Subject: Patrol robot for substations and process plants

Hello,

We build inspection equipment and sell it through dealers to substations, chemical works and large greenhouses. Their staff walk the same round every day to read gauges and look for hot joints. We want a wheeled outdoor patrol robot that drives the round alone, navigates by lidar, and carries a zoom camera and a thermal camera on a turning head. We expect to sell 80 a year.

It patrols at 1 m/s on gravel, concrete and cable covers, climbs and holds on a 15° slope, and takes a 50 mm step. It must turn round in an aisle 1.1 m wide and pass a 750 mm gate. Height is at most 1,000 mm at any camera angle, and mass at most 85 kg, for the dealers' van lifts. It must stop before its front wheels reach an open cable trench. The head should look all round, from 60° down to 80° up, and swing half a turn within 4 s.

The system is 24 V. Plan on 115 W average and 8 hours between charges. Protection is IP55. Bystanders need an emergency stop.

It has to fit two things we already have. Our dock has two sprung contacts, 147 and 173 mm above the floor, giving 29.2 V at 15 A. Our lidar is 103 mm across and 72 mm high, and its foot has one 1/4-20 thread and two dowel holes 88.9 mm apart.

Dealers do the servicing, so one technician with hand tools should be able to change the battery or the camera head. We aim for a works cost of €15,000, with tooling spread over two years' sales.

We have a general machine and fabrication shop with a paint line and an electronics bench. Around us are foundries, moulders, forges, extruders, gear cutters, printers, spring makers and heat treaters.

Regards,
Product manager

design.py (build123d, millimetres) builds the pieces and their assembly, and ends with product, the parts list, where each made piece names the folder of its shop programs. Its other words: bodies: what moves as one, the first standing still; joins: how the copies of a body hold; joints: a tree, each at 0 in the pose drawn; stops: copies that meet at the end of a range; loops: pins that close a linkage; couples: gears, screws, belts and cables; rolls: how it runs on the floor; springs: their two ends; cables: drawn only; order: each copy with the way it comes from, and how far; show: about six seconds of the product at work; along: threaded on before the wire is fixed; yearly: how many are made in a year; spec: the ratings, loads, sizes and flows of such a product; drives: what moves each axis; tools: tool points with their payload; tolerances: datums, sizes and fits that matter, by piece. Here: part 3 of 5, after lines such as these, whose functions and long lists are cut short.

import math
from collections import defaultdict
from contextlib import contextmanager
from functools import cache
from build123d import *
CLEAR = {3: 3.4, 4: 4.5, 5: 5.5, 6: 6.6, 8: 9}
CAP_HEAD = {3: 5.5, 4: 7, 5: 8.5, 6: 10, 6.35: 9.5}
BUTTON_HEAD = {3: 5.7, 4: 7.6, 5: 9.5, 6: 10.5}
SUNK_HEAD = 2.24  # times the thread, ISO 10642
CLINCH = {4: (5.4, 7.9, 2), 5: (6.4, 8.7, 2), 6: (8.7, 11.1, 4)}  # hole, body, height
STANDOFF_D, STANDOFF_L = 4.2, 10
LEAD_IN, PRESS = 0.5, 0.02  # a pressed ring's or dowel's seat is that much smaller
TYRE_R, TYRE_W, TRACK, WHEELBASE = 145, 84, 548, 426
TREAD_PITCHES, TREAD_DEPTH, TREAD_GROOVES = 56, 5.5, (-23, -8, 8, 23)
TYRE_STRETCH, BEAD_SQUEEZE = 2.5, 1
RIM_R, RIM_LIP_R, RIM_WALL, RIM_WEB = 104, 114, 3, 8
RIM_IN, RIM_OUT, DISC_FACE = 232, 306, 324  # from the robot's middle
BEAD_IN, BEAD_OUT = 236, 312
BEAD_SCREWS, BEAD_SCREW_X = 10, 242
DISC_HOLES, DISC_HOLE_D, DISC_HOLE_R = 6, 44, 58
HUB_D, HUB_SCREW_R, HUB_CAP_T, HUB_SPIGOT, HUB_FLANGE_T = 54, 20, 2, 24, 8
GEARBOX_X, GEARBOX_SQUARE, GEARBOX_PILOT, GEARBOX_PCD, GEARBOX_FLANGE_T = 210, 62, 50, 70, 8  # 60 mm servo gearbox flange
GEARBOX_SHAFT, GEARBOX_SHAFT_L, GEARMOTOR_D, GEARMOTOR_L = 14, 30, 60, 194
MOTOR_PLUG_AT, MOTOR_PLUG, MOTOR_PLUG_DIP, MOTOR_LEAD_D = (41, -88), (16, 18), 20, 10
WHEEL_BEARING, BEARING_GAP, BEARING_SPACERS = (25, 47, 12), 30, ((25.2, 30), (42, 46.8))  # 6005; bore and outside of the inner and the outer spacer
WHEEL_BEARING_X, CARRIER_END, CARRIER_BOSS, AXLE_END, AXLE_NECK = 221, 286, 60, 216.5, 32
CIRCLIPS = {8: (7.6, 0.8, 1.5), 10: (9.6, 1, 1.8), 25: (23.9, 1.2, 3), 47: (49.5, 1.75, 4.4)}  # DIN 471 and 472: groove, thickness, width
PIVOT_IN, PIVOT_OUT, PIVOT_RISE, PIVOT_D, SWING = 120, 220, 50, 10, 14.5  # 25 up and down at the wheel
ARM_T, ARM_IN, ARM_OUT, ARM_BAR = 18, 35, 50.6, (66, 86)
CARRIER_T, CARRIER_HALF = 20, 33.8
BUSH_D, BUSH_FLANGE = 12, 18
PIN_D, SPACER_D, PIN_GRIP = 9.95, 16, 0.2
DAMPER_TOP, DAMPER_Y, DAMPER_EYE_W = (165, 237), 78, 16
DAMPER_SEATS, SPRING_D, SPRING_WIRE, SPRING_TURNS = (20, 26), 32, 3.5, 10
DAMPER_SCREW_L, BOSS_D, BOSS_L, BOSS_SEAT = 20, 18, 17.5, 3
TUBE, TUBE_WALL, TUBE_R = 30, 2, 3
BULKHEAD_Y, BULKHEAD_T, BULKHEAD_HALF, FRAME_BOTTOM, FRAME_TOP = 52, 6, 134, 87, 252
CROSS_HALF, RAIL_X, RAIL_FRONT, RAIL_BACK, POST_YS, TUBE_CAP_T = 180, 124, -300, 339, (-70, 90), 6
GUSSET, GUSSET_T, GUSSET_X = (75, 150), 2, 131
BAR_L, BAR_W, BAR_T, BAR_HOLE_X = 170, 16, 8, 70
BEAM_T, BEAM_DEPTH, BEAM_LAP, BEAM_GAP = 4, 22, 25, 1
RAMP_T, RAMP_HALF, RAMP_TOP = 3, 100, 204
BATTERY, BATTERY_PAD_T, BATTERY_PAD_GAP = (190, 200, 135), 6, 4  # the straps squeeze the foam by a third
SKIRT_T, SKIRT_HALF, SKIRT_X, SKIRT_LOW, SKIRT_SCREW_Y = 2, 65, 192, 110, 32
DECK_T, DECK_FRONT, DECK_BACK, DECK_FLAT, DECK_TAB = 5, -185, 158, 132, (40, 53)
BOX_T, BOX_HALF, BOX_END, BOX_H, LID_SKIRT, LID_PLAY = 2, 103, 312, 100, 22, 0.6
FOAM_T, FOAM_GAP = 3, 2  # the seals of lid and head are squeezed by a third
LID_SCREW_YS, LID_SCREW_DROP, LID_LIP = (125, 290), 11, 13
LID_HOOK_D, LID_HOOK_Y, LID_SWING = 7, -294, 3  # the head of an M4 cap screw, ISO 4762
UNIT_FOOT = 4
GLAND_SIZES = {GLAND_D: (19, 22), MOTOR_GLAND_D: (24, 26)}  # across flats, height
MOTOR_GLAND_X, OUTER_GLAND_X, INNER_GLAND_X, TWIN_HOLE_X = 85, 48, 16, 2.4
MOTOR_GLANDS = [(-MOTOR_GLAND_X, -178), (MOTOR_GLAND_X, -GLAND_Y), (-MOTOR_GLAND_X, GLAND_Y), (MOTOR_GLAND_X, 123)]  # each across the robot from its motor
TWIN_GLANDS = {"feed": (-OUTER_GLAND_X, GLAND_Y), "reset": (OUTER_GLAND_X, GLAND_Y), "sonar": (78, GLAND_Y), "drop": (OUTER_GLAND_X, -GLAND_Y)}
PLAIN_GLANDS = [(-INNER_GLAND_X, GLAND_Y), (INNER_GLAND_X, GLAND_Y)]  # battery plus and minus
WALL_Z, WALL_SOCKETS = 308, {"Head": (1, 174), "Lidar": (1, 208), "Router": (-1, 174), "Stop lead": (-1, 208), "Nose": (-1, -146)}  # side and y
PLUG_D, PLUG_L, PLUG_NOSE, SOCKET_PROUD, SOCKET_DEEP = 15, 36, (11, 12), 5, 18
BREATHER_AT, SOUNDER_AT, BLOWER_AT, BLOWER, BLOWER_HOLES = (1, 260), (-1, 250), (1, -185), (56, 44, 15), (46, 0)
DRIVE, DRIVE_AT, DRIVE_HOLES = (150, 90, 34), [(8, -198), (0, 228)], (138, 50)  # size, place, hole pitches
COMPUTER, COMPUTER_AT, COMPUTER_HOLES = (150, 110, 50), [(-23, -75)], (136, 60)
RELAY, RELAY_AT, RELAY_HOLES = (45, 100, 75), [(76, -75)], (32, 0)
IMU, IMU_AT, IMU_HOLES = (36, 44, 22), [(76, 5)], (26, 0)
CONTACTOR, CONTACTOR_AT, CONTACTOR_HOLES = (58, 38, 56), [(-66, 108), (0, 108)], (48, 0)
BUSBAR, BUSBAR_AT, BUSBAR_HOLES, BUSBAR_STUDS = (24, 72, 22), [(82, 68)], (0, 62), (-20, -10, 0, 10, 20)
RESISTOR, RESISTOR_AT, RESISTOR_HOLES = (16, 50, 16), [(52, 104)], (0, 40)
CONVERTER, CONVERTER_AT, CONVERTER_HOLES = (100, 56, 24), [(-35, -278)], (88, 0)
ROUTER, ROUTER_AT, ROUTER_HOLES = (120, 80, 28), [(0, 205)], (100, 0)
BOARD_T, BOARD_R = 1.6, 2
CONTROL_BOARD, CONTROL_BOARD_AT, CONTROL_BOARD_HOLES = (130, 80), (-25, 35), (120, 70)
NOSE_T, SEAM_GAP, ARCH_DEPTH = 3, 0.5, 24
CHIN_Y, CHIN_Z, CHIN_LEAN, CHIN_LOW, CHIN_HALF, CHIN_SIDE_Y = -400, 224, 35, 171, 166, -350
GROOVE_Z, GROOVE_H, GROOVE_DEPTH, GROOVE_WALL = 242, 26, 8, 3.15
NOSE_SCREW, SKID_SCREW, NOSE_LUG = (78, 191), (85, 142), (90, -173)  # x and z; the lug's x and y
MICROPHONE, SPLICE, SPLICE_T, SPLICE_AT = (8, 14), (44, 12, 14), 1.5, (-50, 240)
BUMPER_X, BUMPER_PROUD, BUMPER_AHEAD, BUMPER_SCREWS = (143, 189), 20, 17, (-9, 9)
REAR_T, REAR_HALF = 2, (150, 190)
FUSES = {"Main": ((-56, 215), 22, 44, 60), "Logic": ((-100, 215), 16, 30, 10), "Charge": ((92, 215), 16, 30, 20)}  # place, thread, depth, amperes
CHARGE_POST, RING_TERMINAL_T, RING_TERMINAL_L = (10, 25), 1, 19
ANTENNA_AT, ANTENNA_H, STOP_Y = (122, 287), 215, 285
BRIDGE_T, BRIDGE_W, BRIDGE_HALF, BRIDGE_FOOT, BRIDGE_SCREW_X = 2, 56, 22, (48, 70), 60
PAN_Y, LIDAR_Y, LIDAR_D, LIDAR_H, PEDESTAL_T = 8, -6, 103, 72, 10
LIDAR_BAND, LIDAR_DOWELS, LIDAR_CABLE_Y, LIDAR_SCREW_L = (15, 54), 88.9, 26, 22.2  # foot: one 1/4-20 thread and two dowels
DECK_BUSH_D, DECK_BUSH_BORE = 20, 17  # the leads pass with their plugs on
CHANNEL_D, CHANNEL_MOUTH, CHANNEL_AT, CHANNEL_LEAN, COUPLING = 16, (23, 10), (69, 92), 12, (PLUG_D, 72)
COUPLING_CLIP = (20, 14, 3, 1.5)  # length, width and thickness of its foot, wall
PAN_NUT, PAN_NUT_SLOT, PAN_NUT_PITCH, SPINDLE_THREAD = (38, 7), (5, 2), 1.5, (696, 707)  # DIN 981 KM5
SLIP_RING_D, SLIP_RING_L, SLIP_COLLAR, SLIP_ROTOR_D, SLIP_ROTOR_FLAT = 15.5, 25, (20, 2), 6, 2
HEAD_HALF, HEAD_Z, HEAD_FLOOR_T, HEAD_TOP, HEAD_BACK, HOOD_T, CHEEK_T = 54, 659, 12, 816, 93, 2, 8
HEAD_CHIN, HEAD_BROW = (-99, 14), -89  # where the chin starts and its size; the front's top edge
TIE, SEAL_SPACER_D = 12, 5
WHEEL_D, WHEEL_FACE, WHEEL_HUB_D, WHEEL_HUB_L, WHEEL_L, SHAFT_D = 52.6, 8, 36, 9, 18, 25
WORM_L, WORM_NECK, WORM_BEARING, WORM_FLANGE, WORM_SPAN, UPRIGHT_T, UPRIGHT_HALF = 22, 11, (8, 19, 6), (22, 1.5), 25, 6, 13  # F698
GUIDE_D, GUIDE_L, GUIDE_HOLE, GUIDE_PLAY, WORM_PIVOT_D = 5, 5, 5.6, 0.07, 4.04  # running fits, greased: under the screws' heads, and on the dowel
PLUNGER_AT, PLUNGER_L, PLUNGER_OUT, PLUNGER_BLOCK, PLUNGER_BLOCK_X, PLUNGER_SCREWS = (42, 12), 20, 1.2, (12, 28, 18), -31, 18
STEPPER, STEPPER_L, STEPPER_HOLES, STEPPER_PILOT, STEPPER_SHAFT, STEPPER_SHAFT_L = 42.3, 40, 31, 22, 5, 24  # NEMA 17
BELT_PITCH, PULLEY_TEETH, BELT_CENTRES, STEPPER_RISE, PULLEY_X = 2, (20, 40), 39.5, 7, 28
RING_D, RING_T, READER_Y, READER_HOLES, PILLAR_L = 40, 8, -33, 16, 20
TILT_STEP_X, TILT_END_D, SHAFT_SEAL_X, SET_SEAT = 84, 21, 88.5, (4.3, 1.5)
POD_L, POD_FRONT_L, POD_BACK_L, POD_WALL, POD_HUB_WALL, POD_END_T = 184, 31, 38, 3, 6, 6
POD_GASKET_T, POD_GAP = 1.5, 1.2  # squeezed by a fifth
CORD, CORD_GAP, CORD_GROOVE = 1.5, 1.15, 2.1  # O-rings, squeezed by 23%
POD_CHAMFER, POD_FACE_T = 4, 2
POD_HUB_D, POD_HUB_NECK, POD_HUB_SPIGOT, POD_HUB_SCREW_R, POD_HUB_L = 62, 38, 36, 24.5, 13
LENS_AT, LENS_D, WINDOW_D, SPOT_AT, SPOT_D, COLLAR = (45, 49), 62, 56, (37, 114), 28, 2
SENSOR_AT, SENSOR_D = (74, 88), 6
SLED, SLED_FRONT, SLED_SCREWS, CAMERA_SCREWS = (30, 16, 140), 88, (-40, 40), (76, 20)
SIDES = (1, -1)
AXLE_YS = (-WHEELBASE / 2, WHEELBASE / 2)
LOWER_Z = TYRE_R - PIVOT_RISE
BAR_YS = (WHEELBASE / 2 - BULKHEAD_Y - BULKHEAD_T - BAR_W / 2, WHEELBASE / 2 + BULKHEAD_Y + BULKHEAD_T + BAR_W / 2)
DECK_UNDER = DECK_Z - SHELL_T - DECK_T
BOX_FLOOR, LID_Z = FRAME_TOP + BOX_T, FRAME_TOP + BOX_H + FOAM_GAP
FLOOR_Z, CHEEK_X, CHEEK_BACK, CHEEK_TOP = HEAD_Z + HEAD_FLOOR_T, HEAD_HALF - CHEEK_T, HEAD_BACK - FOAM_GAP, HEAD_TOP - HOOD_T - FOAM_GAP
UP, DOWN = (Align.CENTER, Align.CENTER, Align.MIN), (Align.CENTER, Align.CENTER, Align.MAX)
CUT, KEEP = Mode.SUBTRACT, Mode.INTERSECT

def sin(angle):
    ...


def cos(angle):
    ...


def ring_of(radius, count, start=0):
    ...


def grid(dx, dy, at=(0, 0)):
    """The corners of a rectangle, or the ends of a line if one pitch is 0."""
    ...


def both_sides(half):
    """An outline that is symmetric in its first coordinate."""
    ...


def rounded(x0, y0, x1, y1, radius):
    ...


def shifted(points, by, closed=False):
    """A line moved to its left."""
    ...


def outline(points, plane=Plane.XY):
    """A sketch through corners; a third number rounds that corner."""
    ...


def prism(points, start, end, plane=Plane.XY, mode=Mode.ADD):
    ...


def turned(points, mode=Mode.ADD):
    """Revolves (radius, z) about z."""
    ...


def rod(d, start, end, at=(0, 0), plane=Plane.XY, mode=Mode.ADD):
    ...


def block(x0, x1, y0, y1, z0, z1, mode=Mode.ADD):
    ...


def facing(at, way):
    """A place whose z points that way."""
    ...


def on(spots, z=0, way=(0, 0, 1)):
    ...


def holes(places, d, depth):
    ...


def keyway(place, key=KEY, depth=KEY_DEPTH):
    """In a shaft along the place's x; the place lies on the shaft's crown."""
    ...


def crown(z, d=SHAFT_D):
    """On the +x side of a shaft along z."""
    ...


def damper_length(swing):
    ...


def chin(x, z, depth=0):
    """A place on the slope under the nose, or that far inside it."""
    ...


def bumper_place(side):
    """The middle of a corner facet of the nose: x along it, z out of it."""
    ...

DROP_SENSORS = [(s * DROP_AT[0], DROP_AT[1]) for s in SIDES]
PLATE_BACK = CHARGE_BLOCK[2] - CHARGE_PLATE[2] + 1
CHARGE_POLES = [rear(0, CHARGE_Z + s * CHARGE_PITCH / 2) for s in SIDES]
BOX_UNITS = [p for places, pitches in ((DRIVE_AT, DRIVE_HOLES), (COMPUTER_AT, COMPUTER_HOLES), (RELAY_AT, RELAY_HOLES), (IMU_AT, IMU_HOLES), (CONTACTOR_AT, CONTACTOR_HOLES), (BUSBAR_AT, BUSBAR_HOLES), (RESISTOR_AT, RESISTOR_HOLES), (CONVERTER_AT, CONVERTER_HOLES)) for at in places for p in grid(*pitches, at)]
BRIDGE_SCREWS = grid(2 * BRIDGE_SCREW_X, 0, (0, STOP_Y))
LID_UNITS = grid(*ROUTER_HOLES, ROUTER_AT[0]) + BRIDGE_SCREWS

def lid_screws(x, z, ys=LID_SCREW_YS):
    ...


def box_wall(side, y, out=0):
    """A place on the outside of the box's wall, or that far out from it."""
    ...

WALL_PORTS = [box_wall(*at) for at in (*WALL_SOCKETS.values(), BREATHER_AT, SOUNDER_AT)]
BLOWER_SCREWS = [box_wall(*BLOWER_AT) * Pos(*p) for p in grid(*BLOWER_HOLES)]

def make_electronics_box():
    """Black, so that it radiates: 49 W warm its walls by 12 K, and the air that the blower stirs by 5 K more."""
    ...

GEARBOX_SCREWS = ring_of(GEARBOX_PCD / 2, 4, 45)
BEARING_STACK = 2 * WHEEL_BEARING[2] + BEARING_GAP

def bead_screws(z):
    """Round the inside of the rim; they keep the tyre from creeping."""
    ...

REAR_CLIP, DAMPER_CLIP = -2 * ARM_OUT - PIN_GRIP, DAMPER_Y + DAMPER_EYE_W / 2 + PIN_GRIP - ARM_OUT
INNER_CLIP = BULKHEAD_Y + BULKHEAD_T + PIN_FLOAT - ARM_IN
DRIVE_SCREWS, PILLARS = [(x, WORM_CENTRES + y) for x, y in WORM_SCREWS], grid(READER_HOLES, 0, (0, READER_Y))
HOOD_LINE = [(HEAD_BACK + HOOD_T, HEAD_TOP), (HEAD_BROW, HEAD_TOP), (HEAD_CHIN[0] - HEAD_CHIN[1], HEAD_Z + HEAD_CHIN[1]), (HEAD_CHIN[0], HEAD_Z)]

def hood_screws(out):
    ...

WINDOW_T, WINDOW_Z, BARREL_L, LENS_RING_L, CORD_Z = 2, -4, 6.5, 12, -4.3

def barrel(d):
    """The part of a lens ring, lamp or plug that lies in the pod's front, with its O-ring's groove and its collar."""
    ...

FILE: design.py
@cache
def make_lens_ring():
    """z = 0 is the back of the pod's face; the bore leads the lens seal in, and reaches past it."""
    r, seat = LENS_D / 2, WINDOW_D / 2 + 0.15
    with BuildPart() as ring:
        turned([(seat, 2 - LENS_RING_L), (seat + 1, -LENS_RING_L), (r, -LENS_RING_L), *barrel(LENS_D)[1:], (r - 2.5, POD_FACE_T + 1), (seat - 3, 0), (seat - 3, WINDOW_Z + WINDOW_T), (seat, WINDOW_Z + WINDOW_T)])
    return ring.part


@cache
def make_blanking_plug():
    r = SPOT_D / 2
    with BuildPart() as plug:
        turned([(0, -BARREL_L), *barrel(SPOT_D), (r - 1, POD_FACE_T + 2), (0, POD_FACE_T + 2)])
    return plug.part


@cache
def make_camera_sled():
    """Leads the camera's heat to the pod; y = 0 is its underside, z = 0 the pod's middle."""
    width, height, length = SLED
    under = lambda zs: [facing((0, 0, z), (0, -1, 0)) for z in zs]
    with BuildPart() as sled:
        block(-width / 2, width / 2, 0, height, SLED_FRONT - length, SLED_FRONT)
        holes(under(SLED_SCREWS), 4, height)
        holes(under(CAMERA_SCREWS), CLEAR[3], height)
        holes(under(CAMERA_SCREWS), 6.2, 4)
    return sled.part


# ---------------------------------------------------------------- Bought parts


def socket(thread, top, depth):
    prism(ring_of(0.4 * thread, 6), top - depth, top, mode=CUT)


@cache
def make_cap_screw(thread, length):
    with BuildPart() as screw:
        rod(thread, -length, 0)
        rod(CAP_HEAD[thread], 0, thread)
        socket(thread, thread, thread / 2)
    return screw.part


@cache
def make_button_screw(thread, length):
    r, h = BUTTON_HEAD[thread] / 2, 0.55 * thread
    with BuildPart() as screw:
        turned([(0, -length), (thread / 2, -length), (thread / 2, 0), (r, 0), (r, 0.2 * h), (0.8 * r, 0.7 * h), (0.5 * r, h), (0, h)])
        socket(0.85 * thread, h, 0.7 * h)
    return screw.part


@cache
def make_sunk_screw(thread, length):
    r = SUNK_HEAD * thread / 2
    with BuildPart() as screw:
        turned([(0, -length), (thread / 2, -length), (thread / 2, thread / 2 - r), (r, 0), (0, 0)])
        socket(0.85 * thread, 0, 0.4 * thread)
    return screw.part


@cache
def make_set_screw(thread, length):
    with BuildPart() as screw:
        turned([(0, -length), (0.38 * thread, -length), (thread / 2, 0.12 * thread - length), (thread / 2, 0), (0, 0)])
        socket(0.7 * thread, 0, 0.4 * length)
    return screw.part


@cache
def make_tapping_screw():
    with BuildPart() as screw:
        turned([(0, -9.5), (1.45, -8), (1.45, 0), (2.8, 0), (2.8, 2.2, 1), (0, 2.2)])
    return screw.part


@cache
def make_shoulder_screw(length):
    """ISO 7379, 10 on M8; z = 0 is the step that seats."""
    with BuildPart() as screw:
        turned([(0, -13), (4, -13), (4, -2.8), (3.1, -2.8), (3.1, 0), (4.98, 0), (4.98, length), (8, length), (8, length + 7), (0, length + 7)])
        socket(7.2, length + 7, 4)
    return screw.part


@cache
def make_guide_screw():
    """A shoulder screw, 5 on M4; z = 0 is the step that seats."""
    top = GUIDE_L
    with BuildPart() as screw:
        turned([(0, -6.5), (2, -6.5), (2, -1.2), (1.5, -1.2), (1.5, 0), (GUIDE_D / 2, 0), (GUIDE_D / 2, top), (4, top), (4, top + 3.5), (0, top + 3.5)])
        socket(4, top + 3.5, 2)
    return screw.part


@cache
def make_spring_plunger():
    """z = 0 is the tip of its pin, which is pressed half way in."""
    with BuildPart() as plunger:
        turned([(0, 0), (1.35, 0, 0.6), (1.35, PLUNGER_OUT), (3, PLUNGER_OUT), (3, PLUNGER_OUT + PLUNGER_L), (0, PLUNGER_OUT + PLUNGER_L)])
        socket(4.3, PLUNGER_OUT + PLUNGER_L, 2.5)
    return plunger.part


@cache
def make_sleeve(bore, d, start, end):
    """Inserts, standoffs and other plain sleeves."""
    with BuildPart() as sleeve:
        rod(d, start, end)
        rod(bore, start, end, mode=CUT)
    return sleeve.part


@cache
def make_clinch_nut(thread):
    hole, d, height = CLINCH[thread]
    with BuildPart() as nut:
        turned([(thread / 2, -0.9), (hole / 2, -0.9), (hole / 2, 0), (d / 2, 0), (d / 2, height), (thread / 2, height)])
    return nut.part


@cache
def make_rivet_nut():
    with BuildPart() as nut:
        turned([(2.5, -12), (3.5, -12), (3.5, 0), (5, 0), (5, 1), (2.8, 1), (2.8, -6.5), (2.5, -6.5)])
    return nut.part


@cache
def make_panel_nut(thread, flats, height):
    with BuildPart() as nut:
        prism(ring_of(flats / 2 / cos(30), 6), 0, height)
        rod(thread, 0, height, mode=CUT)
    return nut.part


@cache
def make_pan_nut():
    (d, height), (width, depth) = PAN_NUT, PAN_NUT_SLOT
    with BuildPart() as nut:
        turned([(SHAFT_D / 2, 0), (d / 2 - 3, 0), (d / 2, 1.7), (d / 2, height), (SHAFT_D / 2, height)])
        with PolarLocations(d / 2, 4, 45):
            Box(2 * depth, width, height, align=UP, mode=CUT)
    return nut.part


@cache
def make_pillar():
    with BuildPart() as pillar:
        prism(ring_of(5.5 / 2 / cos(30), 6), 0, PILLAR_L)
        rod(3, -6, 0)
        rod(3, PILLAR_L - 8, PILLAR_L, mode=CUT)
    return pillar.part


@cache
def make_long_pillar():
    """Passes through the encoder reader into the pillar below."""
    with BuildPart() as pillar:
        prism(ring_of(5.5 / 2 / cos(30), 6), 0, PILLAR_L)
        rod(3, -RING_T - 6, 0)
        rod(3, PILLAR_L - 8, PILLAR_L, mode=CUT)
    return pillar.part


@cache
def make_dowel(d, length):
    with BuildPart() as dowel:
        rod(d, 0, length)
        chamfer(dowel.edges().filter_by(GeomType.CIRCLE), 0.3)
    return dowel.part


@cache
def make_key(width, length):
    with BuildPart() as key:
        with BuildSketch():
            SlotOverall(length, width)
        extrude(amount=width)
    return key.part


@cache
def make_circlip(d):
    groove, thick, width = CIRCLIPS[d]
    inner, outer = (groove / 2, groove / 2 + width) if groove < d else (groove / 2 - width, groove / 2)
    with BuildPart() as clip:
        turned(rounded(inner, 0, outer, thick, 0))
        block(-0.07 * d, 0.07 * d, -d, 0, 0, thick, CUT)
    return clip.part


@cache
def make_bush(length):
    with BuildPart() as bush:
        turned([(PIVOT_D / 2, 1 - length), (BUSH_D / 2 - 0.4, 1 - length), (BUSH_D / 2, 1.8 - length), (BUSH_D / 2, 0), (BUSH_FLANGE / 2, 0), (BUSH_FLANGE / 2, 1), (PIVOT_D / 2, 1)])
    return bush.part


@cache
def make_snap_bush():
    """Its barb springs out behind the deck plate."""
    r, bore, barb = DECK_BUSH_D / 2 - 0.1, DECK_BUSH_BORE / 2, -DECK_T - 0.2
    with BuildPart() as bush:
        turned([(bore, barb - 2), (r - 0.3, barb - 2), (r + 0.6, barb), (r, barb), (r, 0), (r + 2, 0), (r + 2, 1.5), (bore, 1.5)])
    return bush.part


@cache
def make_inner_ring(size):
    bore, d, width = size
    return make_sleeve(bore, bore + 0.32 * (d - bore), 0, width)


@cache
def make_outer_ring(size, flange=None):
    """With the balls and seals, which stand back from the faces."""
    bore, d, width = size
    inner, race = (bore + 0.32 * (d - bore)) / 2 + 0.03, (d - 0.3 * (d - bore)) / 2
    with BuildPart() as ring:
        turned([(inner, 0.3), (race, 0.3), (race, 0), (d / 2, 0), (d / 2, width), (race, width), (race, width - 0.3), (inner, width - 0.3)])
        if flange:
            turned(rounded(d / 2, width - flange[1], flange[0] / 2, width, 0))
    return ring.part


@cache
def make_shaft_seal(size):
    """The air side lies on z = 0."""
    bore, d, w = size
    r, h = bore / 2, (d - bore) / 2
    with BuildPart() as seal:
        turned([(r + 0.2 * h, 0), (r + h, 0), (r + h, w), (r + 0.75 * h, w), (r + 0.75 * h, 0.3 * w), (r + 0.35 * h, 0.3 * w), (r + 0.35 * h, 0.95 * w), (r + 0.15 * h, 0.95 * w), (r, 0.72 * w), (r + 0.2 * h, 0.3 * w)])
    return seal.part


@cache
def make_tyre():
    """Five ribs with a zigzag of sipes; z = 0 is its middle. Bore and beads are drawn before rim and disc strain them."""
    half, bead, floor = TYRE_W / 2, (BEAD_OUT - BEAD_IN) / 2 + BEAD_SQUEEZE, TYRE_R - TREAD_DEPTH
    zigzag = [(-44, -5), (-23, 0), (-15.5, 5), (-8, 0), (0, 5), (8, 0), (15.5, 5), (23, 0), (44, -5)]
    sipe = outline([(y - 1.6, z) for z, y in zigzag] + [(y + 1.6, z) for z, y in zigzag[::-1]], Plane.YZ.offset(floor - 1))
    with BuildPart() as tyre:
        side = [(RIM_R - TYRE_STRETCH, bead), (RIM_LIP_R + 0.5, bead), (RIM_LIP_R + 4, half, 8), (TYRE_R - 5, half - 1, 11), (TYRE_R, 14, 100)]
        turned([*side, *[(p[0], -p[1], *p[2:]) for p in side[::-1]]])
        for z in TREAD_GROOVES:
            turned(rounded(floor, z - 1.7, TYRE_R + 1, z + 1.7, 0), CUT)
        with PolarLocations(0, TREAD_PITCHES):
            add(Solid.extrude(sipe.face(), (TREAD_DEPTH + 3, 0, 0)), mode=CUT)
        holes(bead_screws(BEAD_SCREW_X - TRACK / 2), 2.3, 11)
    return tyre.part


MOTOR_OUTLET = facing((MOTOR_PLUG_AT[0], 0, MOTOR_PLUG_AT[1]), (0, -sin(MOTOR_PLUG_DIP), -cos(MOTOR_PLUG_DIP)))


@cache
def make_gearmotor():
    """The flange's face is z = 0; on +x lie its angled plug, which looks to its tail and a little down, and the lever that frees the wheel for pushing, which is drawn engaged and fixed"""
    half, flange = GEARMOTOR_D / 2, GEARBOX_SQUARE / 2
    with BuildPart() as motor:
        prism(rounded(-half, -half, half, half, 4), -GEARMOTOR_L, -78)
        holes(on(GEARBOX_SCREWS, -78), 11, GEARMOTOR_L - 78)
        for x, y in GEARBOX_SCREWS:
            block(x - math.copysign(2, x), 2 * x, y - math.copysign(2, y), 2 * y, -GEARMOTOR_L, -78, CUT)
        rod(GEARMOTOR_D, -78, -GEARBOX_FLANGE_T)
        prism(rounded(-flange, -flange, flange, flange, 4), -GEARBOX_FLANGE_T, 0)
        rod(GEARBOX_PILOT - 0.03, 0, 3)
        rod(MOTOR_PLUG[0] - 2, half - 1, MOTOR_PLUG_AT[0], (0, MOTOR_PLUG_AT[1]), Plane.YZ)
        rod(MOTOR_PLUG[0], -MOTOR_PLUG[0] / 2, MOTOR_PLUG[1], plane=Plane(MOTOR_OUTLET))
        rod(12, half - 1, half + 12, (0, -30), Plane.YZ)
        prism(rounded(-5, -70, 5, -24, 4), half + 12, half + 16, Plane.YZ)
        holes(on(GEARBOX_SCREWS), CLEAR[5], GEARBOX_FLANGE_T)
        holes(on([(0, 0)], 3), GEARBOX_SHAFT + 0.1, 23)
    return motor.part


GEARBOX_KEY, GEARBOX_KEY_Z = (5, 20), 19


@cache
def make_gearmotor_shaft():
    with BuildPart() as shaft:
        rod(GEARBOX_SHAFT - 0.02, -19.9, GEARBOX_SHAFT_L)
        chamfer(shaft.faces().sort_by(Axis.Z)[-1].edges(), LEAD_IN)
        keyway(crown(GEARBOX_KEY_Z, GEARBOX_SHAFT), GEARBOX_KEY, 3)
    return shaft.part


DAMPER_L, DAMPER_TUBE_END, PISTON_T = damper_length(0), 80, 6
DAMPER_IN, DAMPER_OUT = DAMPER_L - damper_length(SWING), damper_length(-SWING) - DAMPER_L


def damper_eye(z):
    rod(20, -DAMPER_EYE_W / 2, DAMPER_EYE_W / 2, (0, z), Plane.XZ)
    rod(PIVOT_D, -DAMPER_EYE_W, DAMPER_EYE_W, (0, z), Plane.XZ, CUT)


@cache
def make_damper():
    """Hangs from its eye at the origin; the piston ends the travel both ways. The wheel sees 4.35 N/mm and 0.13 N s/mm under 11.9 kg: 3 Hz, and 0.29 of critical damping."""
    seat = DAMPER_SEATS[0]
    with BuildPart() as damper:
        turned([(0, -6), (6, -6), (7, -12), (15, 4 - seat), (18, 4 - seat), (18, -seat), (11, -seat), (11, -DAMPER_TUBE_END), (0, -DAMPER_TUBE_END)])
        damper_eye(0)
        rod(16.1, -seat - DAMPER_IN - DAMPER_OUT - PISTON_T, -seat, mode=CUT)
        rod(8.1, -DAMPER_TUBE_END, -seat, mode=CUT)
    return damper.part


@cache
def make_damper_rod():
    seat, piston = DAMPER_SEATS[1] - DAMPER_L, -DAMPER_SEATS[0] - DAMPER_IN
    with BuildPart() as piston_rod:
        turned([(0, 6 - DAMPER_L), (6, 6 - DAMPER_L), (6, seat - 8), (18, seat - 3), (18, seat), (4, seat), (4, piston - PISTON_T), (8, piston - PISTON_T), (8, piston), (0, piston)])
        damper_eye(-DAMPER_L)
    return piston_rod.part

@cache
def make_damper_spring():
    length = DAMPER_L - sum(DAMPER_SEATS) - SPRING_WIRE
    with BuildPart() as spring:
        with BuildLine() as coil:
            Helix(length / SPRING_TURNS, length, SPRING_D / 2, center=(0, 0, DAMPER_SEATS[1] - DAMPER_L + SPRING_WIRE / 2))
        with BuildSketch(Plane(coil.line @ 0, z_dir=coil.line % 0)):
            Circle(SPRING_WIRE / 2)
        sweep(is_frenet=True)
    return spring.part


@cache
def make_battery():
    with BuildPart() as battery:
        Box(*BATTERY, align=UP)
        fillet(battery.edges(), 4)
        block(-16, 16, BATTERY[1] / 2 - 1, BATTERY[1] / 2 + 14, BATTERY[2] - 30, BATTERY[2] - 12)  # keyed plug
    return battery.part


@cache
def make_unit(size, pitches, fins=0, plugs=0, feet=True):
    """A housed unit with cooling fins and keyed plugs on top; it is screwed down through its feet, or else from below."""
    length, width, height = size
    with BuildPart() as unit:
        prism(rounded(-length / 2, -width / 2, length / 2, width / 2, 3), 0, height)
        for k in range(fins):
            x = (k - (fins - 1) / 2) * 9
            block(x - 3, x + 3, 22 - width / 2, width / 2 - 22, height - 8, height, CUT)
        for k in range(plugs):
            x = (k - (plugs - 1) / 2) * length / plugs
            for s in SIDES:
                block(x - 6, x + 6, s * (width / 2 - 14), s * (width / 2 - 4), height, height + 8)
        if feet:
            for x, y in grid(*pitches):
                with Locations((x + math.copysign(5, x), y, UNIT_FOOT) if x else (x, y + math.copysign(5, y), UNIT_FOOT)):
                    Box(*((20, 10) if x else (length, 20)), height, align=UP, mode=CUT)
            holes(on(grid(*pitches), UNIT_FOOT), CLEAR[4], UNIT_FOOT)
        else:
            holes(on(grid(*pitches), 0, (0, 0, -1)), 4, 8)
    return unit.part


@cache
def make_busbar():
    with BuildPart() as bar:
        add(make_unit((*BUSBAR[:2], BUSBAR[2] - 8), BUSBAR_HOLES))
        for y in BUSBAR_STUDS:
            rod(7, BUSBAR[2] - 8, BUSBAR[2], (0, y))
    return bar.part


@cache
def make_blower():
    """Draws through its face and blows toward +x."""
    length, width, height = BLOWER
    with BuildPart() as blower:
        add(make_unit(BLOWER, BLOWER_HOLES, feet=False))
        turned(rounded(9, 2, 17, height, 0), CUT)
        block(0, length / 2, 6, width / 2 - 2, 2, height - 2, CUT)
    return blower.part


@cache
def make_contactor():
    length, width, height = CONTACTOR
    with BuildPart() as contactor:
        prism(rounded(-length / 2, -width / 2, length / 2, width / 2, 8), 0, UNIT_FOOT)
        rod(width, UNIT_FOOT, height - 8)
        for at in grid(18, 0):
            rod(8, height - 8, height, at)
        holes(on(grid(*CONTACTOR_HOLES), UNIT_FOOT), CLEAR[4], UNIT_FOOT)
    return contactor.part


@cache
def make_gland(thread, cable, twin=False):
    """Drawn closed on its cable, or on two."""
    flats, height = GLAND_SIZES[thread]
    with BuildPart() as gland:
        prism(ring_of(flats / 2 / cos(30), 6), 0, 5.5)
        turned([(0, -8), (thread / 2, -8), (thread / 2, 7), (flats / 2, 7), (flats / 2, height, 3.5), (0, height)])
        holes(on(grid(2 * TWIN_HOLE_X * twin, 0), height), cable, height + 8)
    return gland.part


@cache
def make_panel_part(thread, collar, height, deep):
    """A button or socket that a nut holds in a panel whose face is z = 0."""
    with BuildPart() as part:
        turned([(0, -deep), (thread / 2 - 1, -deep), (thread / 2 - 1, -10), (thread / 2, -10), (thread / 2, 0), (collar / 2, 0), (collar / 2, 2), (thread / 2 - 1, 3), (thread / 2 - 1, height), (0, height)])
    return part.part


def make_fuse_holder(name):
    _, d, deep, _ = FUSES[name]
    return make_panel_part(d, d + 5, 15, deep)


@cache
def make_wall_socket():
    with BuildPart() as receptacle:
        add(make_panel_part(16, 21, SOCKET_PROUD, SOCKET_DEEP))
        holes(on([(0, 0)], SOCKET_PROUD), *PLUG_NOSE)
    return receptacle.part


@cache
def make_wall_plug():
    with BuildPart() as body:
        turned([(0, -PLUG_NOSE[1]), (PLUG_NOSE[0] / 2, -PLUG_NOSE[1]), (PLUG_NOSE[0] / 2, 0), (PLUG_D / 2, 0), (PLUG_D / 2, PLUG_L - 10), (5, PLUG_L), (0, PLUG_L)])
    return body.part


@cache
def make_splice():
    """The cores are crimped together on the cup's floor; the resin that fills it isn't drawn"""
    x, y = SPLICE[0] / 2, SPLICE[1] / 2
    with BuildPart() as splice:
        prism(rounded(-x, -y, x, y, 3), 0, SPLICE[2])
        prism(rounded(SPLICE_T - x, SPLICE_T - y, x - SPLICE_T, y - SPLICE_T, 1.5), SPLICE_T, SPLICE[2], mode=CUT)
    return splice.part


@cache
def make_coupling_clip():
    """Round the z axis; its foot looks toward +y."""
    (length, width, foot, wall), r = COUPLING_CLIP, COUPLING[0] / 2
    with BuildPart() as clip:
        Cylinder(r + wall, length)
        block(-width / 2, width / 2, r, r + foot, -length / 2, length / 2)
        Cylinder(r, length, mode=CUT)
        block(-0.8 * r, 0.8 * r, -r - wall, 0, -length / 2, length / 2, CUT)
    return clip.part


@cache
def make_ring_terminal():
    """DIN 46234; its barrel points to +x."""
    with BuildPart() as terminal:
        rod(8, 0, RING_TERMINAL_T)
        block(0, RING_TERMINAL_L, -2, 2, 0, RING_TERMINAL_T)
        rod(6, RING_TERMINAL_L - 11, RING_TERMINAL_L, (0, 3.2), Plane.YZ)
        rod(4.3, 0, RING_TERMINAL_T, mode=CUT)
    return terminal.part


@cache
def make_light_sensor():
    """z = 0 is the back of the pod's face."""
    r = SENSOR_D / 2
    with BuildPart() as sensor:
        turned([(0, -12), (r, -12), (r, 0), (r + 1, 0), (r + 1, POD_FACE_T + 2.5, 2), (0, POD_FACE_T + 2.5)])
    return sensor.part


@cache
def make_isolator():
    with BuildPart() as switch:
        turned([(0, -34), (10, -34), (10, -12), (11, -12), (11, 0), (20, 0), (20, 8, 2), (0, 8)])
        prism(rounded(-4, -18, 4, 18, 3), 8, 20)
    return switch.part


STOP_TRAVEL = 4


@cache
def make_stop_body():
    with BuildPart() as body:
        turned([(0, -30), (7.5, -30), (7.5, -10), (8, -10), (8, 0), (11.5, 0), (11.5, 9, 1.2), (0, 9)])
        holes(on([(0, 0)], 9), 13.3, 12)
    return body.part


@cache
def make_stop_head():
    with BuildPart() as head:
        turned([(0, 1), (6.5, 1), (6.5, 9 + STOP_TRAVEL), (12, 9 + STOP_TRAVEL), (12, 23), (14.5, 24), (14.5, 30, 3), (0, 31.5)])
    return head.part


@cache
def make_antenna():
    """A whip on a sprung foot, with a loading coil half way up."""
    with BuildPart() as antenna:
        coil = [(r, 42 + 3 * k) for k, r in enumerate([3.6, 2.6] * 5)]
        turned([(0, -12), (5, -12), (5, 0), (12, 0), (12, 3), (7, 5), (5, 14), (4, 40), *coil, (1.2, 76), (1.2, 126), (2.8, 129), (2.8, 143), (1, 146), (1, ANTENNA_H - 7), (2.2, ANTENNA_H - 6), (2.2, ANTENNA_H, 1.5), (0, ANTENNA_H)])
    return antenna.part


@cache
def make_corner_seal():
    """A fillet of sealant in a corner of the electronics box."""
    with BuildPart() as seal:
        prism([(0, 0), (-13, 0), (0, -13)], 0, BOX_H)
        add(Pos(-BOX_HALF, -BOX_END) * make_electronics_box(), mode=CUT)
    return seal.part


@cache
def make_bumper_edge():
    """A short safety edge of D section, which turns round the nose's crease in a mitre seam; drawn for the left side."""
    across = Plane(bumper_place(1).inverse() * Plane((0, CHIN_Y, GROOVE_Z), x_dir=(0, 0, 1), z_dir=(1, 0, 0)).location)
    d_section = lambda back, front: both_sides([(GROOVE_H / 2, back), (GROOVE_H / 2, front, GROOVE_H / 2 - 1)])
    with BuildPart() as edge:
        prism(d_section(0, BUMPER_PROUD), -70, 70, Plane.YZ)
        prism(d_section(-60, BUMPER_AHEAD), *BUMPER_X, across, KEEP)
        holes(on([(x, 0) for x in BUMPER_SCREWS], 0, (0, 0, -1)), 4, 7)
    return edge.part


@cache
def make_lidar_foot():
    with BuildPart() as foot:
        rod(LIDAR_D, 0, LIDAR_BAND[0])
        holes(on([(0, 0)], 0, (0, 0, -1)), 6.35, 9)
        for at, d in zip(on(grid(LIDAR_DOWELS, 0), 0, (0, 0, -1)), (4.05, 4.4)):
            holes([at], d, 6)
    return foot.part


@cache
def make_lidar_window():
    with BuildPart() as window:
        rod(LIDAR_D - 1, *LIDAR_BAND)
    return window.part


@cache
def make_lidar_top():
    with BuildPart() as top:
        turned([(0, LIDAR_BAND[1]), (LIDAR_D / 2, LIDAR_BAND[1]), (LIDAR_D / 2, LIDAR_H - 3, 4), (LIDAR_D / 4, LIDAR_H, 60), (0, LIDAR_H)])
    return top.part


@cache
def make_stepper():
    half = STEPPER / 2
    with BuildPart() as motor:
        Box(STEPPER, STEPPER, STEPPER_L, align=DOWN)
        chamfer(motor.edges().filter_by(Axis.Z), 4.5)
        rod(STEPPER_PILOT, 0, 2)
        block(-8, 8, half, half + 5, -STEPPER_L + 1, -STEPPER_L + 9)  # keyed plug
        holes(on([(0, 0)], 2), STEPPER_SHAFT + 0.1, 20)
        holes(on(grid(STEPPER_HOLES, STEPPER_HOLES)), 3, 4.5)
    return motor.part


@cache
def make_stepper_shaft():
    r = STEPPER_SHAFT / 2
    with BuildPart() as shaft:
        rod(STEPPER_SHAFT, -17.9, STEPPER_SHAFT_L)
        block(r - 0.5, r, -r, r, 7, STEPPER_SHAFT_L, CUT)
    return shaft.part


PULLEY_HUB_L, PULLEY_L, BELT_W = 7, 16, 6
PULLEYS = list(zip(PULLEY_TEETH, (STEPPER_SHAFT, WORM_BEARING[0]), (15, 18)))  # teeth, bore, hub


def pulley_r(teeth):
    """Over the teeth of a GT2 pulley."""
    return teeth * BELT_PITCH / (2 * math.pi) - 0.25


@cache
def make_pulley(teeth, bore, hub):
    r = pulley_r(teeth)
    with BuildPart() as pulley:
        rod(2 * r, PULLEY_HUB_L + 1, PULLEY_L - 1)
        with Locations((0, 0, PULLEY_HUB_L + 1)), PolarLocations(r, teeth):
            Box(1.5, 1.1, PULLEY_L - PULLEY_HUB_L - 2, align=UP, mode=CUT)
        rod(hub, 0, PULLEY_HUB_L)
        for z in (PULLEY_HUB_L, PULLEY_L - 1):
            rod(2 * r + 3.2, z, z + 1)
        rod(bore + 0.02, 0, PULLEY_L, mode=CUT)
        holes([crown(PULLEY_HUB_L / 2, hub)], 3, hub / 2)
    return pulley.part


@cache
def make_belt():
    """Round the worm's pulley at the origin and the stepper's on +x; drawn without its teeth"""
    small, large = map(pulley_r, PULLEY_TEETH)
    lean = math.degrees(math.asin((large - small) / BELT_CENTRES))
    with BuildPart() as belt:
        for grow, mode in ((0.7, Mode.ADD), (0, CUT)):
            a, b = large + grow, small + grow
            p, q = (a * sin(lean), a * cos(lean)), (BELT_CENTRES + b * sin(lean), b * cos(lean))
            with BuildSketch():
                with BuildLine():
                    Line(p, q)
                    ThreePointArc(q, (BELT_CENTRES + b, 0), (q[0], -q[1]))
                    Line((q[0], -q[1]), (p[0], -p[1]))
                    ThreePointArc((p[0], -p[1]), (-a, 0), p)
                make_face()
            extrude(amount=BELT_W / 2, both=True, mode=mode)
    return belt.part


@cache
def make_encoder_reader():
    with BuildPart() as reader:
        prism(rounded(-12, READER_Y - 5, 12, -RING_D / 2 - 0.4, 1.5), 0, RING_T)
        holes(on(PILLARS, RING_T), 3.2, RING_T)
    return reader.part


@cache
def make_slip_ring():
    with BuildPart() as capsule:
        rod(SLIP_RING_D, 0, SLIP_RING_L)
        rod(SLIP_COLLAR[0], SLIP_RING_L - SLIP_COLLAR[1], SLIP_RING_L)
        holes(on([(0, 0)], SLIP_RING_L), SLIP_ROTOR_D + 0.1, 15)
    return capsule.part


@cache
def make_slip_ring_rotor():
    with BuildPart() as rotor:
        rod(SLIP_ROTOR_D, SLIP_RING_L - 14.9, SLIP_RING_L + 7)
        for s in SIDES:
            block(s * SLIP_ROTOR_FLAT, s * SLIP_ROTOR_D, -SLIP_ROTOR_D, SLIP_ROTOR_D, SLIP_RING_L + 1, SLIP_RING_L + 7, CUT)
    return rotor.part


POD_FRONT, CAMERA_BACKS = POD_L / 2 + POD_GAP + POD_FRONT_L, (-10, 10)
LENS_SEAL = (48, 5)  # germanium is the thermal camera's own window, so its barrel is sealed in the ring
O_RINGS = {"Lens seal": LENS_SEAL, "Lens ring seal": (LENS_D - 2, CORD), "Spot seal": (SPOT_D - 2, CORD), "Hub seal": (POD_HUB_SPIGOT, CORD), "Shaft end seal": (TILT_END_D - 3, CORD)}


@cache
def make_camera(thermal):
    """A camera block in a pod's coordinates, its optical axis on z."""
    low, r = POD_WALL + SLED[1] - LENS_AT[1], LENS_SEAL[0] / 2
    front, collar = POD_FRONT - (0.5 if thermal else POD_END_T + 1), POD_FRONT + WINDOW_Z + WINDOW_T - LENS_SEAL[1] - 1.5
    with BuildPart() as camera:
        prism(rounded(-25, low, 25, 30, 3), CAMERA_BACKS[thermal], SLED_FRONT)
        turned([(0, SLED_FRONT), (r, SLED_FRONT), (r, front), (r - 3, front), (r - 4, front - 4), (r - 7, front - 4), (r - 8, front - 8), (5, front - 5, 20), (0, front - 5)])
        turned(rounded(r - 1, collar - 2, r + 3.5, collar, 0))
        holes([facing((0, low, z), (0, -1, 0)) for z in CAMERA_SCREWS], 3, 6)
    return camera.part


@cache
def make_o_ring(bore, cord):
    with BuildPart() as seal:
        Torus((bore + cord) / 2, cord / 2)
    return seal.part


@cache
def make_hood_seal():
    """Four lengths of tape, butted and drawn as one"""
    back, brow, chin_tip, foot = shifted(HOOD_LINE, HOOD_T)
    with BuildPart() as seal:
        prism([back, (*brow, HOOD_T), (*chin_tip, HOOD_T), foot, *shifted(HOOD_LINE, HOOD_T + FOAM_T)[::-1]], -HEAD_HALF, HEAD_HALF, Plane.YZ)
        block(-HEAD_HALF, HEAD_HALF, CHEEK_BACK, back[0], HEAD_Z, HEAD_TOP, CUT)
        block(-CHEEK_X, CHEEK_X, 2 * HEAD_CHIN[0], CHEEK_BACK - TIE, FLOOR_Z, HEAD_TOP, CUT)
        holes(hood_screws(FOAM_GAP), SEAL_SPACER_D, FOAM_T)
    return seal.part


@cache
def make_spot_lamp():
    r = SPOT_D / 2
    with BuildPart() as lamp:
        turned([(0, -24), (r - 1, -24), (r - 1, -BARREL_L), *barrel(SPOT_D), (r - 2, POD_FACE_T + 1), (4, -6), (3, -3, 2), (0, -3)])
    return lamp.part


@cache
def make_disc(d, thick):
    with BuildPart() as disc:
        rod(d, 0, thick)
    return disc.part


# ---------------------------------------------------------------- Where each copy goes, in the order of assembly

AT, BODIES, JOINS, STEPS = defaultdict(list), defaultdict(list), [], [[]]
JOINTS, LOOPS, COUPLES, STOPS, SPRINGS, DRIVES = [], [], [], [], [], []
HERE, OVER = Location(), Rot(180, 0, 0)
SCREWS, SCREW_KINDS = {}, {"Cap": "ISO4762", "Button": "ISO7380", "Sunk": "ISO10642", "Set": "ISO4026"}


def spot(place, *at):
    return [round(v, 3) for v in (place * Pos(*at)).position]


def heading(place, way=(0, 0, 1)):
    return [round(v, 5) for v in (place * Pos(*way)).position - place.position]


def put(piece, places, body="chassis", way=(0, 0, 1), travel=30, join=None, unit=False):
    """Notes copies of a piece and gives their names. way: where they come from, in the piece's coordinates; unit: they come with the copy before."""
    names, steps = [], STEPS[-1]
    for place in places if isinstance(places, list) else [places]:
        AT[piece].append(place)
        name, step = f"{piece}-{len(AT[piece])}", {"from": heading(place, way), "travel": travel}
        if unit or (names and steps[-1].get("from") == step["from"]):
            steps[-1]["put"].append(name)
        else:
            steps.append({"put": [name], **(step if steps else {})})
        names.append(name)
    BODIES[body].extend(names)
    if join:
        JOINS.extend([name, other, join[0]] for name in names for other in join[1:])
    return names if isinstance(places, list) else names[0]


def screws(kind, thread, length, places, body="chassis", patch=False):
    """Liquid thread lock, which seals the thread too; next to plastics and sealing rings, a dry nylon patch."""
    name = f"{kind} screw M{thread}x{length}, {'patch' if patch or kind == 'Sealing' else 'thread'} lock"
    SCREWS[name] = kind, thread, length
    return put(name, places, body, travel=length + 2)


def bearing(code, place, housing, bodies, way=(0, 0, 1), travel=40):
    """Presses a bearing into its housing and gives the name of its inner ring."""
    put(f"Bearing {code} outer ring", place, bodies[0], way, travel, ("press", housing))
    return put(f"Bearing {code} inner ring", place, bodies[1], unit=True)


def circlip(d, place, body, travel=15, join=None):
    put(f"Circlip {d}", place * Pos(0, 0, 0.02), body, travel=travel, join=join)


@contextmanager
def aside(name, way, travel):
    """What is built on the bench, and then comes from that way."""
    STEPS.append([])
    yield
    steps = STEPS.pop()
    STEPS[-1] += [{"group": name, "steps": steps}, {"put": ["@" + name], **({"from": list(way), "travel": travel} if STEPS[-1] else {})}]


def hinge(name, parent, child, place, axis=(0, 0, 1), **more):
    JOINTS.append({"name": name, "type": "hinge", "on": parent, "moves": child, "at": spot(place, 0, 0, 0), "axis": heading(place, axis), **more})


def fit_frame():
    rail_z, along_y = FRAME_TOP + TUBE / 2, Rot(-90, 0, 0)
    rails = [put("Rail", Pos(RAIL_X, RAIL_FRONT, rail_z) * along_y)]
    walls = put("Bulkhead", [Pos(0, y + offset, 0) * Rot(90, 0, 0) for y in AXLE_YS for offset in (-BULKHEAD_Y, BULKHEAD_Y + BULKHEAD_T)], way=(0, -1, 0), join=("weld", *rails))
    rails.append(put("Rail", Pos(-RAIL_X, RAIL_FRONT, rail_z) * along_y, way=(0, -1, 0), join=("weld", *walls)))
    for y, wall in zip(AXLE_YS, walls[::2]):
        put("Damper boss", [facing((s * DAMPER_TOP[0], y - BULKHEAD_Y, DAMPER_TOP[1]), (0, -1, 0)) for s in SIDES], travel=10, join=("weld", wall))
        put("Cross tube", Pos(-CROSS_HALF, y - BULKHEAD_Y + TUBE / 2, FRAME_TOP - TUBE / 2) * Rot(0, 90, 0), way=(1, 0, 0), travel=180, join=("weld", wall, *rails))
    for k, y in enumerate(AXLE_YS):
        put("Bulkhead stay", Pos(0, y, LOWER_Z) * along_y, way=(0, 1, 0), join=("weld", *walls[2 * k:2 * k + 2]))
    put("Bumper beam", HERE, way=(0, -1, 0), join=("weld", *rails))
    inner, outer = BAR_YS
    bars = [put("Floor bar", Pos(0, y, FRAME_BOTTOM + REAR_T * (y == outer)), way=(0, 0, -1), join=("weld", wall)) for y, wall in zip((-outer, -inner, inner, outer), walls)]
    for y, wall in zip((-inner, inner), walls[1:]):
        put("Floor bar", Pos(0, y, FRAME_TOP - BAR_T), travel=50, join=("weld", wall))
    with aside("ramp", (0, -1, 0), 40):
        ramp = put("Nose ramp", HERE, join=("weld", bars[0]))
        put("Clinch nut M5", [chin(s * x, z, NOSE_T + RAMP_T) * OVER for x, z in (NOSE_SCREW, SKID_SCREW) for s in SIDES], travel=5, join=("press", ramp))
    for side, rail in zip(SIDES, rails):
        for end, wall in zip((-1, 1), walls[1:]):
            put("Gusset", Plane((side * GUSSET_X, end * (inner + BAR_W / 2), FRAME_TOP), x_dir=(0, -end, 0), z_dir=(-end, 0, 0)).location, way=(1, -1, 0), join=("weld", wall, rail))
        for y in POST_YS:
            post = put("Post", Pos(side * RAIL_X, y, FRAME_TOP + TUBE), join=("weld", rail))
            put("Tube cap", Pos(side * RAIL_X, y, DECK_UNDER - TUBE_CAP_T), join=("weld", post))
        put("Tube cap", Pos(side * RAIL_X, RAIL_BACK, rail_z) * along_y, join=("weld", rail))
        put("Rivet nut", on(grid(0, 2 * SKIRT_SCREW_Y, (side * RAIL_X, 0)), FRAME_TOP, (0, 0, -1)), join=("crimp", rail))
    for k, wall in enumerate(walls):
        s = 1 if k % 2 else -1
        put("Short bush", [facing((x, AXLE_YS[k // 2] + s * BULKHEAD_Y, z), (0, -s, 0)) for x, z in grid(2 * PIVOT_IN, 2 * PIVOT_RISE, (0, TYRE_R))], travel=10, join=("press", wall))


def carrier_place(side, y):
    return Plane((side * GEARBOX_X, y, TYRE_R), x_dir=(0, side, 0), z_dir=(side, 0, 0)).location


def fit_corner(name, side, y, turn):
    lower, upper, hub, wheel, damper, piston = (f"{name} {part}" for part in ("lower arm", "upper arm", "hub", "wheel", "damper", "damper rod"))
    pivot = lambda x, z: Plane((side * x, y, z), x_dir=(side, 0, 0), z_dir=(0, 0, 1)).location
    heights, carrier = (LOWER_Z, TYRE_R + PIVOT_RISE), carrier_place(side, y)
    spin = carrier * Rot(0, 0, side * turn)
    axle = spin * Pos(0, 0, -GEARBOX_X)
    for body, z in zip((lower, upper), heights):
        put("Wishbone", pivot(PIVOT_IN, z), body, (1, 0, 0), 80)
        for s in SIDES:
            eye = facing((side * PIVOT_IN, y + s * ARM_IN, z), (0, s, 0))
            shaft = put("Inner pin", eye, body, (0, 0, -1))
            circlip(PIVOT_D, eye * Pos(0, 0, INNER_CLIP), body, join=("snap", shaft))
    with aside(f"{name} drive", (side, 0, 0), 240):
        housing = put("Hub carrier", carrier, hub)
        put("Long bush", [carrier * facing((s * CARRIER_HALF, t * PIVOT_RISE, CARRIER_T / 2), (s, 0, 0)) for s in SIDES for t in SIDES], hub, travel=20, join=("press", housing))
        seat, width = WHEEL_BEARING_X - GEARBOX_X, WHEEL_BEARING[2]
        rings = [bearing(6005, carrier * Pos(0, 0, seat), housing, (hub, wheel), travel=70)]
        put("Outer spacer", carrier * Pos(0, 0, seat + width), hub, travel=60)
        put("Inner spacer", carrier * Pos(0, 0, seat + width), wheel, travel=60)
        rings.append(bearing(6005, carrier * Pos(0, 0, seat + width + BEARING_GAP), housing, (hub, wheel)))
        circlip(WHEEL_BEARING[1], carrier * Pos(0, 0, seat + BEARING_STACK), hub)
        put("Axle seal", carrier * Pos(0, 0, CARRIER_END - GEARBOX_X) * OVER, hub, (0, 0, -1), 12, ("press", housing))
        put("Axle", axle, wheel, travel=75, join=("press", *rings))
        circlip(WHEEL_BEARING[0], carrier * Pos(0, 0, seat) * OVER, wheel)
        drive = [put("Gearmotor", carrier, hub, (0, 0, -1), 40), put("Gearmotor shaft", spin, wheel, unit=True)]
        put("Gearmotor key", spin * crown(GEARBOX_KEY_Z, GEARBOX_SHAFT) * Pos(0, 0, -3), wheel, unit=True)
        screws("Cap", 5, 16, [carrier * at for at in on(GEARBOX_SCREWS, -GEARBOX_FLANGE_T, (0, 0, -1))], hub)
    pins = [facing((side * PIVOT_OUT, y - ARM_OUT, z), (0, -1, 0)) for z in heights]
    for piece, pin, body in zip(("Lower pin", "Upper pin"), pins, (lower, upper)):
        shaft = put(piece, pin, body, travel=110)
        circlip(PIVOT_D, pin * Pos(0, 0, REAR_CLIP) * OVER, body, join=("snap", shaft))
    circlip(PIVOT_D, pins[1] * Pos(0, 0, PIN_GRIP), upper, join=("snap", shaft))
    put("Damper spacer", pins[0], lower, travel=45)
    strut = Pos(side * DAMPER_TOP[0], y - DAMPER_Y, DAMPER_TOP[1]) * Rot(0, -side * math.degrees(math.atan2(PIVOT_OUT - DAMPER_TOP[0], DAMPER_TOP[1] - LOWER_Z)), 0)
    tube, rod_end, spring = put("Damper", strut, damper, (0, -1, 0), 30), put("Damper rod", strut, piston, unit=True), put("Damper spring", strut, damper, unit=True)
    put("Damper screw, thread lock", facing((side * DAMPER_TOP[0], y - BULKHEAD_Y - BOSS_L + BOSS_SEAT, DAMPER_TOP[1]), (0, -1, 0)), travel=35)
    circlip(PIVOT_D, pins[0] * Pos(0, 0, DAMPER_CLIP), lower)
    hinge(f"{name} spring", "chassis", lower, pivot(PIVOT_IN, LOWER_Z), (0, -1, 0), range=[-SWING, SWING])
    hinge(f"{name} upper pivot", "chassis", upper, pivot(PIVOT_IN, heights[1]), (0, -1, 0))
    hinge(f"{name} hub pivot", lower, hub, pivot(PIVOT_OUT, LOWER_Z), (0, -1, 0))
    hinge(f"{name} damper pivot", "chassis", damper, strut, (0, 1, 0))
    hinge(wheel, hub, wheel, Pos(side * TRACK / 2, y, TYRE_R), (1, 0, 0))
    JOINTS.append({"name": f"{name} damper stroke", "type": "slide", "on": damper, "moves": piston, "at": spot(strut, 0, 0, -DAMPER_TUBE_END), "axis": heading(strut)})
    LOOPS.append({"between": [upper, hub], "at": [side * PIVOT_OUT, y, heights[1]], "axis": [0, 1, 0]})
    LOOPS.append({"between": [piston, lower], "at": [side * PIVOT_OUT, y - DAMPER_Y, LOWER_Z], "axis": [0, 1, 0]})
    STOPS.extend({"joint": f"{name} spring", "at": s * SWING, "between": [rod_end, tube]} for s in SIDES)
    SPRINGS.append({"copy": spring, "from": [damper, spot(strut, 0, 0, -DAMPER_SEATS[0])], "to": [piston, spot(strut, 0, 0, DAMPER_SEATS[1] - DAMPER_L)]})
    DRIVES.append({"joint": wheel, "by": drive, "rated": 17, "peak": 35, "speed": 570, "brake": True})


def fit_wheel(name, side, y, turn):
    wheel, axle = f"{name} wheel", carrier_place(side, y) * Rot(0, 0, side * turn) * Pos(0, 0, -GEARBOX_X)
    with aside(f"{name} rim and tyre", (side, 0, 0), 90):
        rim = put("Wheel rim", axle, wheel)
        put("Tyre", axle * Pos(0, 0, TRACK / 2), wheel, travel=85, join=("press", rim))
        put("Bead screw", [axle * at for at in bead_screws(BEAD_SCREW_X)], wheel, travel=12)
    with aside(f"{name} disc", (side, 0, 0), 20):
        put("Wheel disc", axle, wheel)
        put("Hub cap", axle * Pos(0, 0, DISC_FACE), wheel)
        screws("Button", 6, 12, axle * Pos(0, 0, DISC_FACE + HUB_CAP_T), wheel)
    screws("Button", 6, 35, [axle * Pos(*p, DISC_FACE + HUB_CAP_T) for p in ring_of(HUB_SCREW_R, DISC_HOLES)], wheel)


def glands(piece, nut, spots, turn=0):
    places = [at * Rot(0, 0, turn) for at in on(spots, FRAME_TOP, (0, 0, -1))]
    put(piece, places, travel=12)
    put(nut, [at * Pos(0, 0, -BOX_T) * OVER for at in places], travel=12)


def plug_in(name):
    put(f"{name} plug", box_wall(*WALL_SOCKETS[name], SOCKET_PROUD), travel=15)


CONTROL_BOARD_Z, LID_SCREW_Z = FRAME_TOP + STANDOFF_L, FRAME_TOP + BOX_H - LID_SCREW_DROP


def fit_electronics():
    with aside("electronics", (0, 0, 1), 180):
        box = put("Electronics box", Pos(0, 0, FRAME_TOP))
        seals = put("Corner seal", [Pos(x * BOX_HALF, y * BOX_END, FRAME_TOP) * Rot(0, 0, 90 * k) for k, (x, y) in enumerate(((1, 1), (-1, 1), (-1, -1), (1, -1)))], join=("glue", box))
        STEPS[-1][-1] = {"put": seals, "in_place": "poured"}
        put("Clinch nut M4", [at * OVER for at in lid_screws(BOX_HALF - BOX_T, LID_SCREW_Z, [LID_HOOK_Y, *LID_SCREW_YS])], travel=5, join=("press", box))
        put("Clinch nut M4", on(BOX_UNITS, FRAME_TOP, (0, 0, -1)), travel=5, join=("press", box))
        corners = grid(*CONTROL_BOARD_HOLES, CONTROL_BOARD_AT)
        put("Standoff", on(corners, FRAME_TOP), way=(0, 0, -1), travel=12, join=("press", box))
        glands("Cable gland", "Gland nut", PLAIN_GLANDS)
        glands("Twin cable gland", "Gland nut", TWIN_GLANDS.values())
        glands("Motor cable gland", "Motor gland nut", MOTOR_GLANDS, 30)
        for piece, spots in (("Servo driver", DRIVE_AT), ("Computer", COMPUTER_AT), ("Safety relay", RELAY_AT), ("Inertial unit", IMU_AT), ("Contactor", CONTACTOR_AT), ("Minus busbar", BUSBAR_AT), ("Precharge resistor", RESISTOR_AT), ("Logic converter", CONVERTER_AT)):
            put(piece, [Pos(*p, BOX_FLOOR) for p in spots], travel=105)
        screws("Cap", 4, 12, on(BOX_UNITS, BOX_FLOOR + UNIT_FOOT))
        put("Control board", Pos(*CONTROL_BOARD_AT, CONTROL_BOARD_Z), travel=100)
        screws("Button", 3, 8, on(corners, CONTROL_BOARD_Z + BOARD_T))
        for piece, port in zip([*(f"{name} socket" for name in WALL_SOCKETS), "Breather vent", "Sounder"], WALL_PORTS):
            put(piece, port)
            put("Panel nut M16", port * Pos(0, 0, -BOX_T) * OVER, travel=20)
        put("Blower", box_wall(*BLOWER_AT, -BOX_T) * OVER, way=(0, -1, 0), travel=70)
        screws("Sealing", 4, 8, BLOWER_SCREWS)
        screws("Cap", 4, 8, lid_screws(BOX_HALF, LID_SCREW_Z, [LID_HOOK_Y]))
    screws("Sealing", 5, 12, on(grid(2 * BAR_HOLE_X, 2 * BAR_YS[0]), BOX_FLOOR))
    put("Drop sensor", on(DROP_SENSORS, FRAME_TOP - BEAM_T, (0, 0, -1)), travel=45)
    put("Panel nut M18", on(DROP_SENSORS, FRAME_TOP), travel=45)


def close_box():
    """Once every lead that passes a gland is plugged in; all that comes later plugs into the box's walls from outside."""
    with aside("lid", (0, 0, 1), 100):
        lid = put("Box lid", Pos(0, 0, LID_Z + BOX_T) * Rot(0, 180, 0))
        put("Lid gasket", Pos(0, 0, LID_Z - FOAM_T), way=(0, 0, -1), join=("glue", lid))
        put("Radio router", Pos(*ROUTER_AT[0], LID_Z + BOX_T))
        with aside("bridge", (0, 0, 1), 30):
            bridge = put("Stop bridge", Pos(0, STOP_Y, LID_Z + BOX_T))
            put("Clinch nut M4", on(BRIDGE_SCREWS, LID_Z + BOX_T + BRIDGE_T), travel=5, join=("press", bridge))
        screws("Sealing", 4, 8, on(LID_UNITS, LID_Z, (0, 0, -1)))
    STEPS[-1][-1] = {"put": ["@lid"], "turn": {"at": [0, LID_HOOK_Y, LID_SCREW_Z], "axis": [1, 0, 0], "angle": LID_SWING}, "path": [spot(Rot(LID_SWING, 0, 0), 0, 28, 0), [0, 0, 100]]}
    screws("Button", 4, 8, lid_screws(BOX_HALF + LID_PLAY + BOX_T, LID_SCREW_Z))  # the box's tall walls spring out to meet the lid


CHARGE_TERMINALS = [at * Pos(0, 0, PLATE_BACK - CHARGE_POST[1]) * OVER * Rot(0, 0, turn) for at, turn in zip(CHARGE_POLES, (0, 180))]
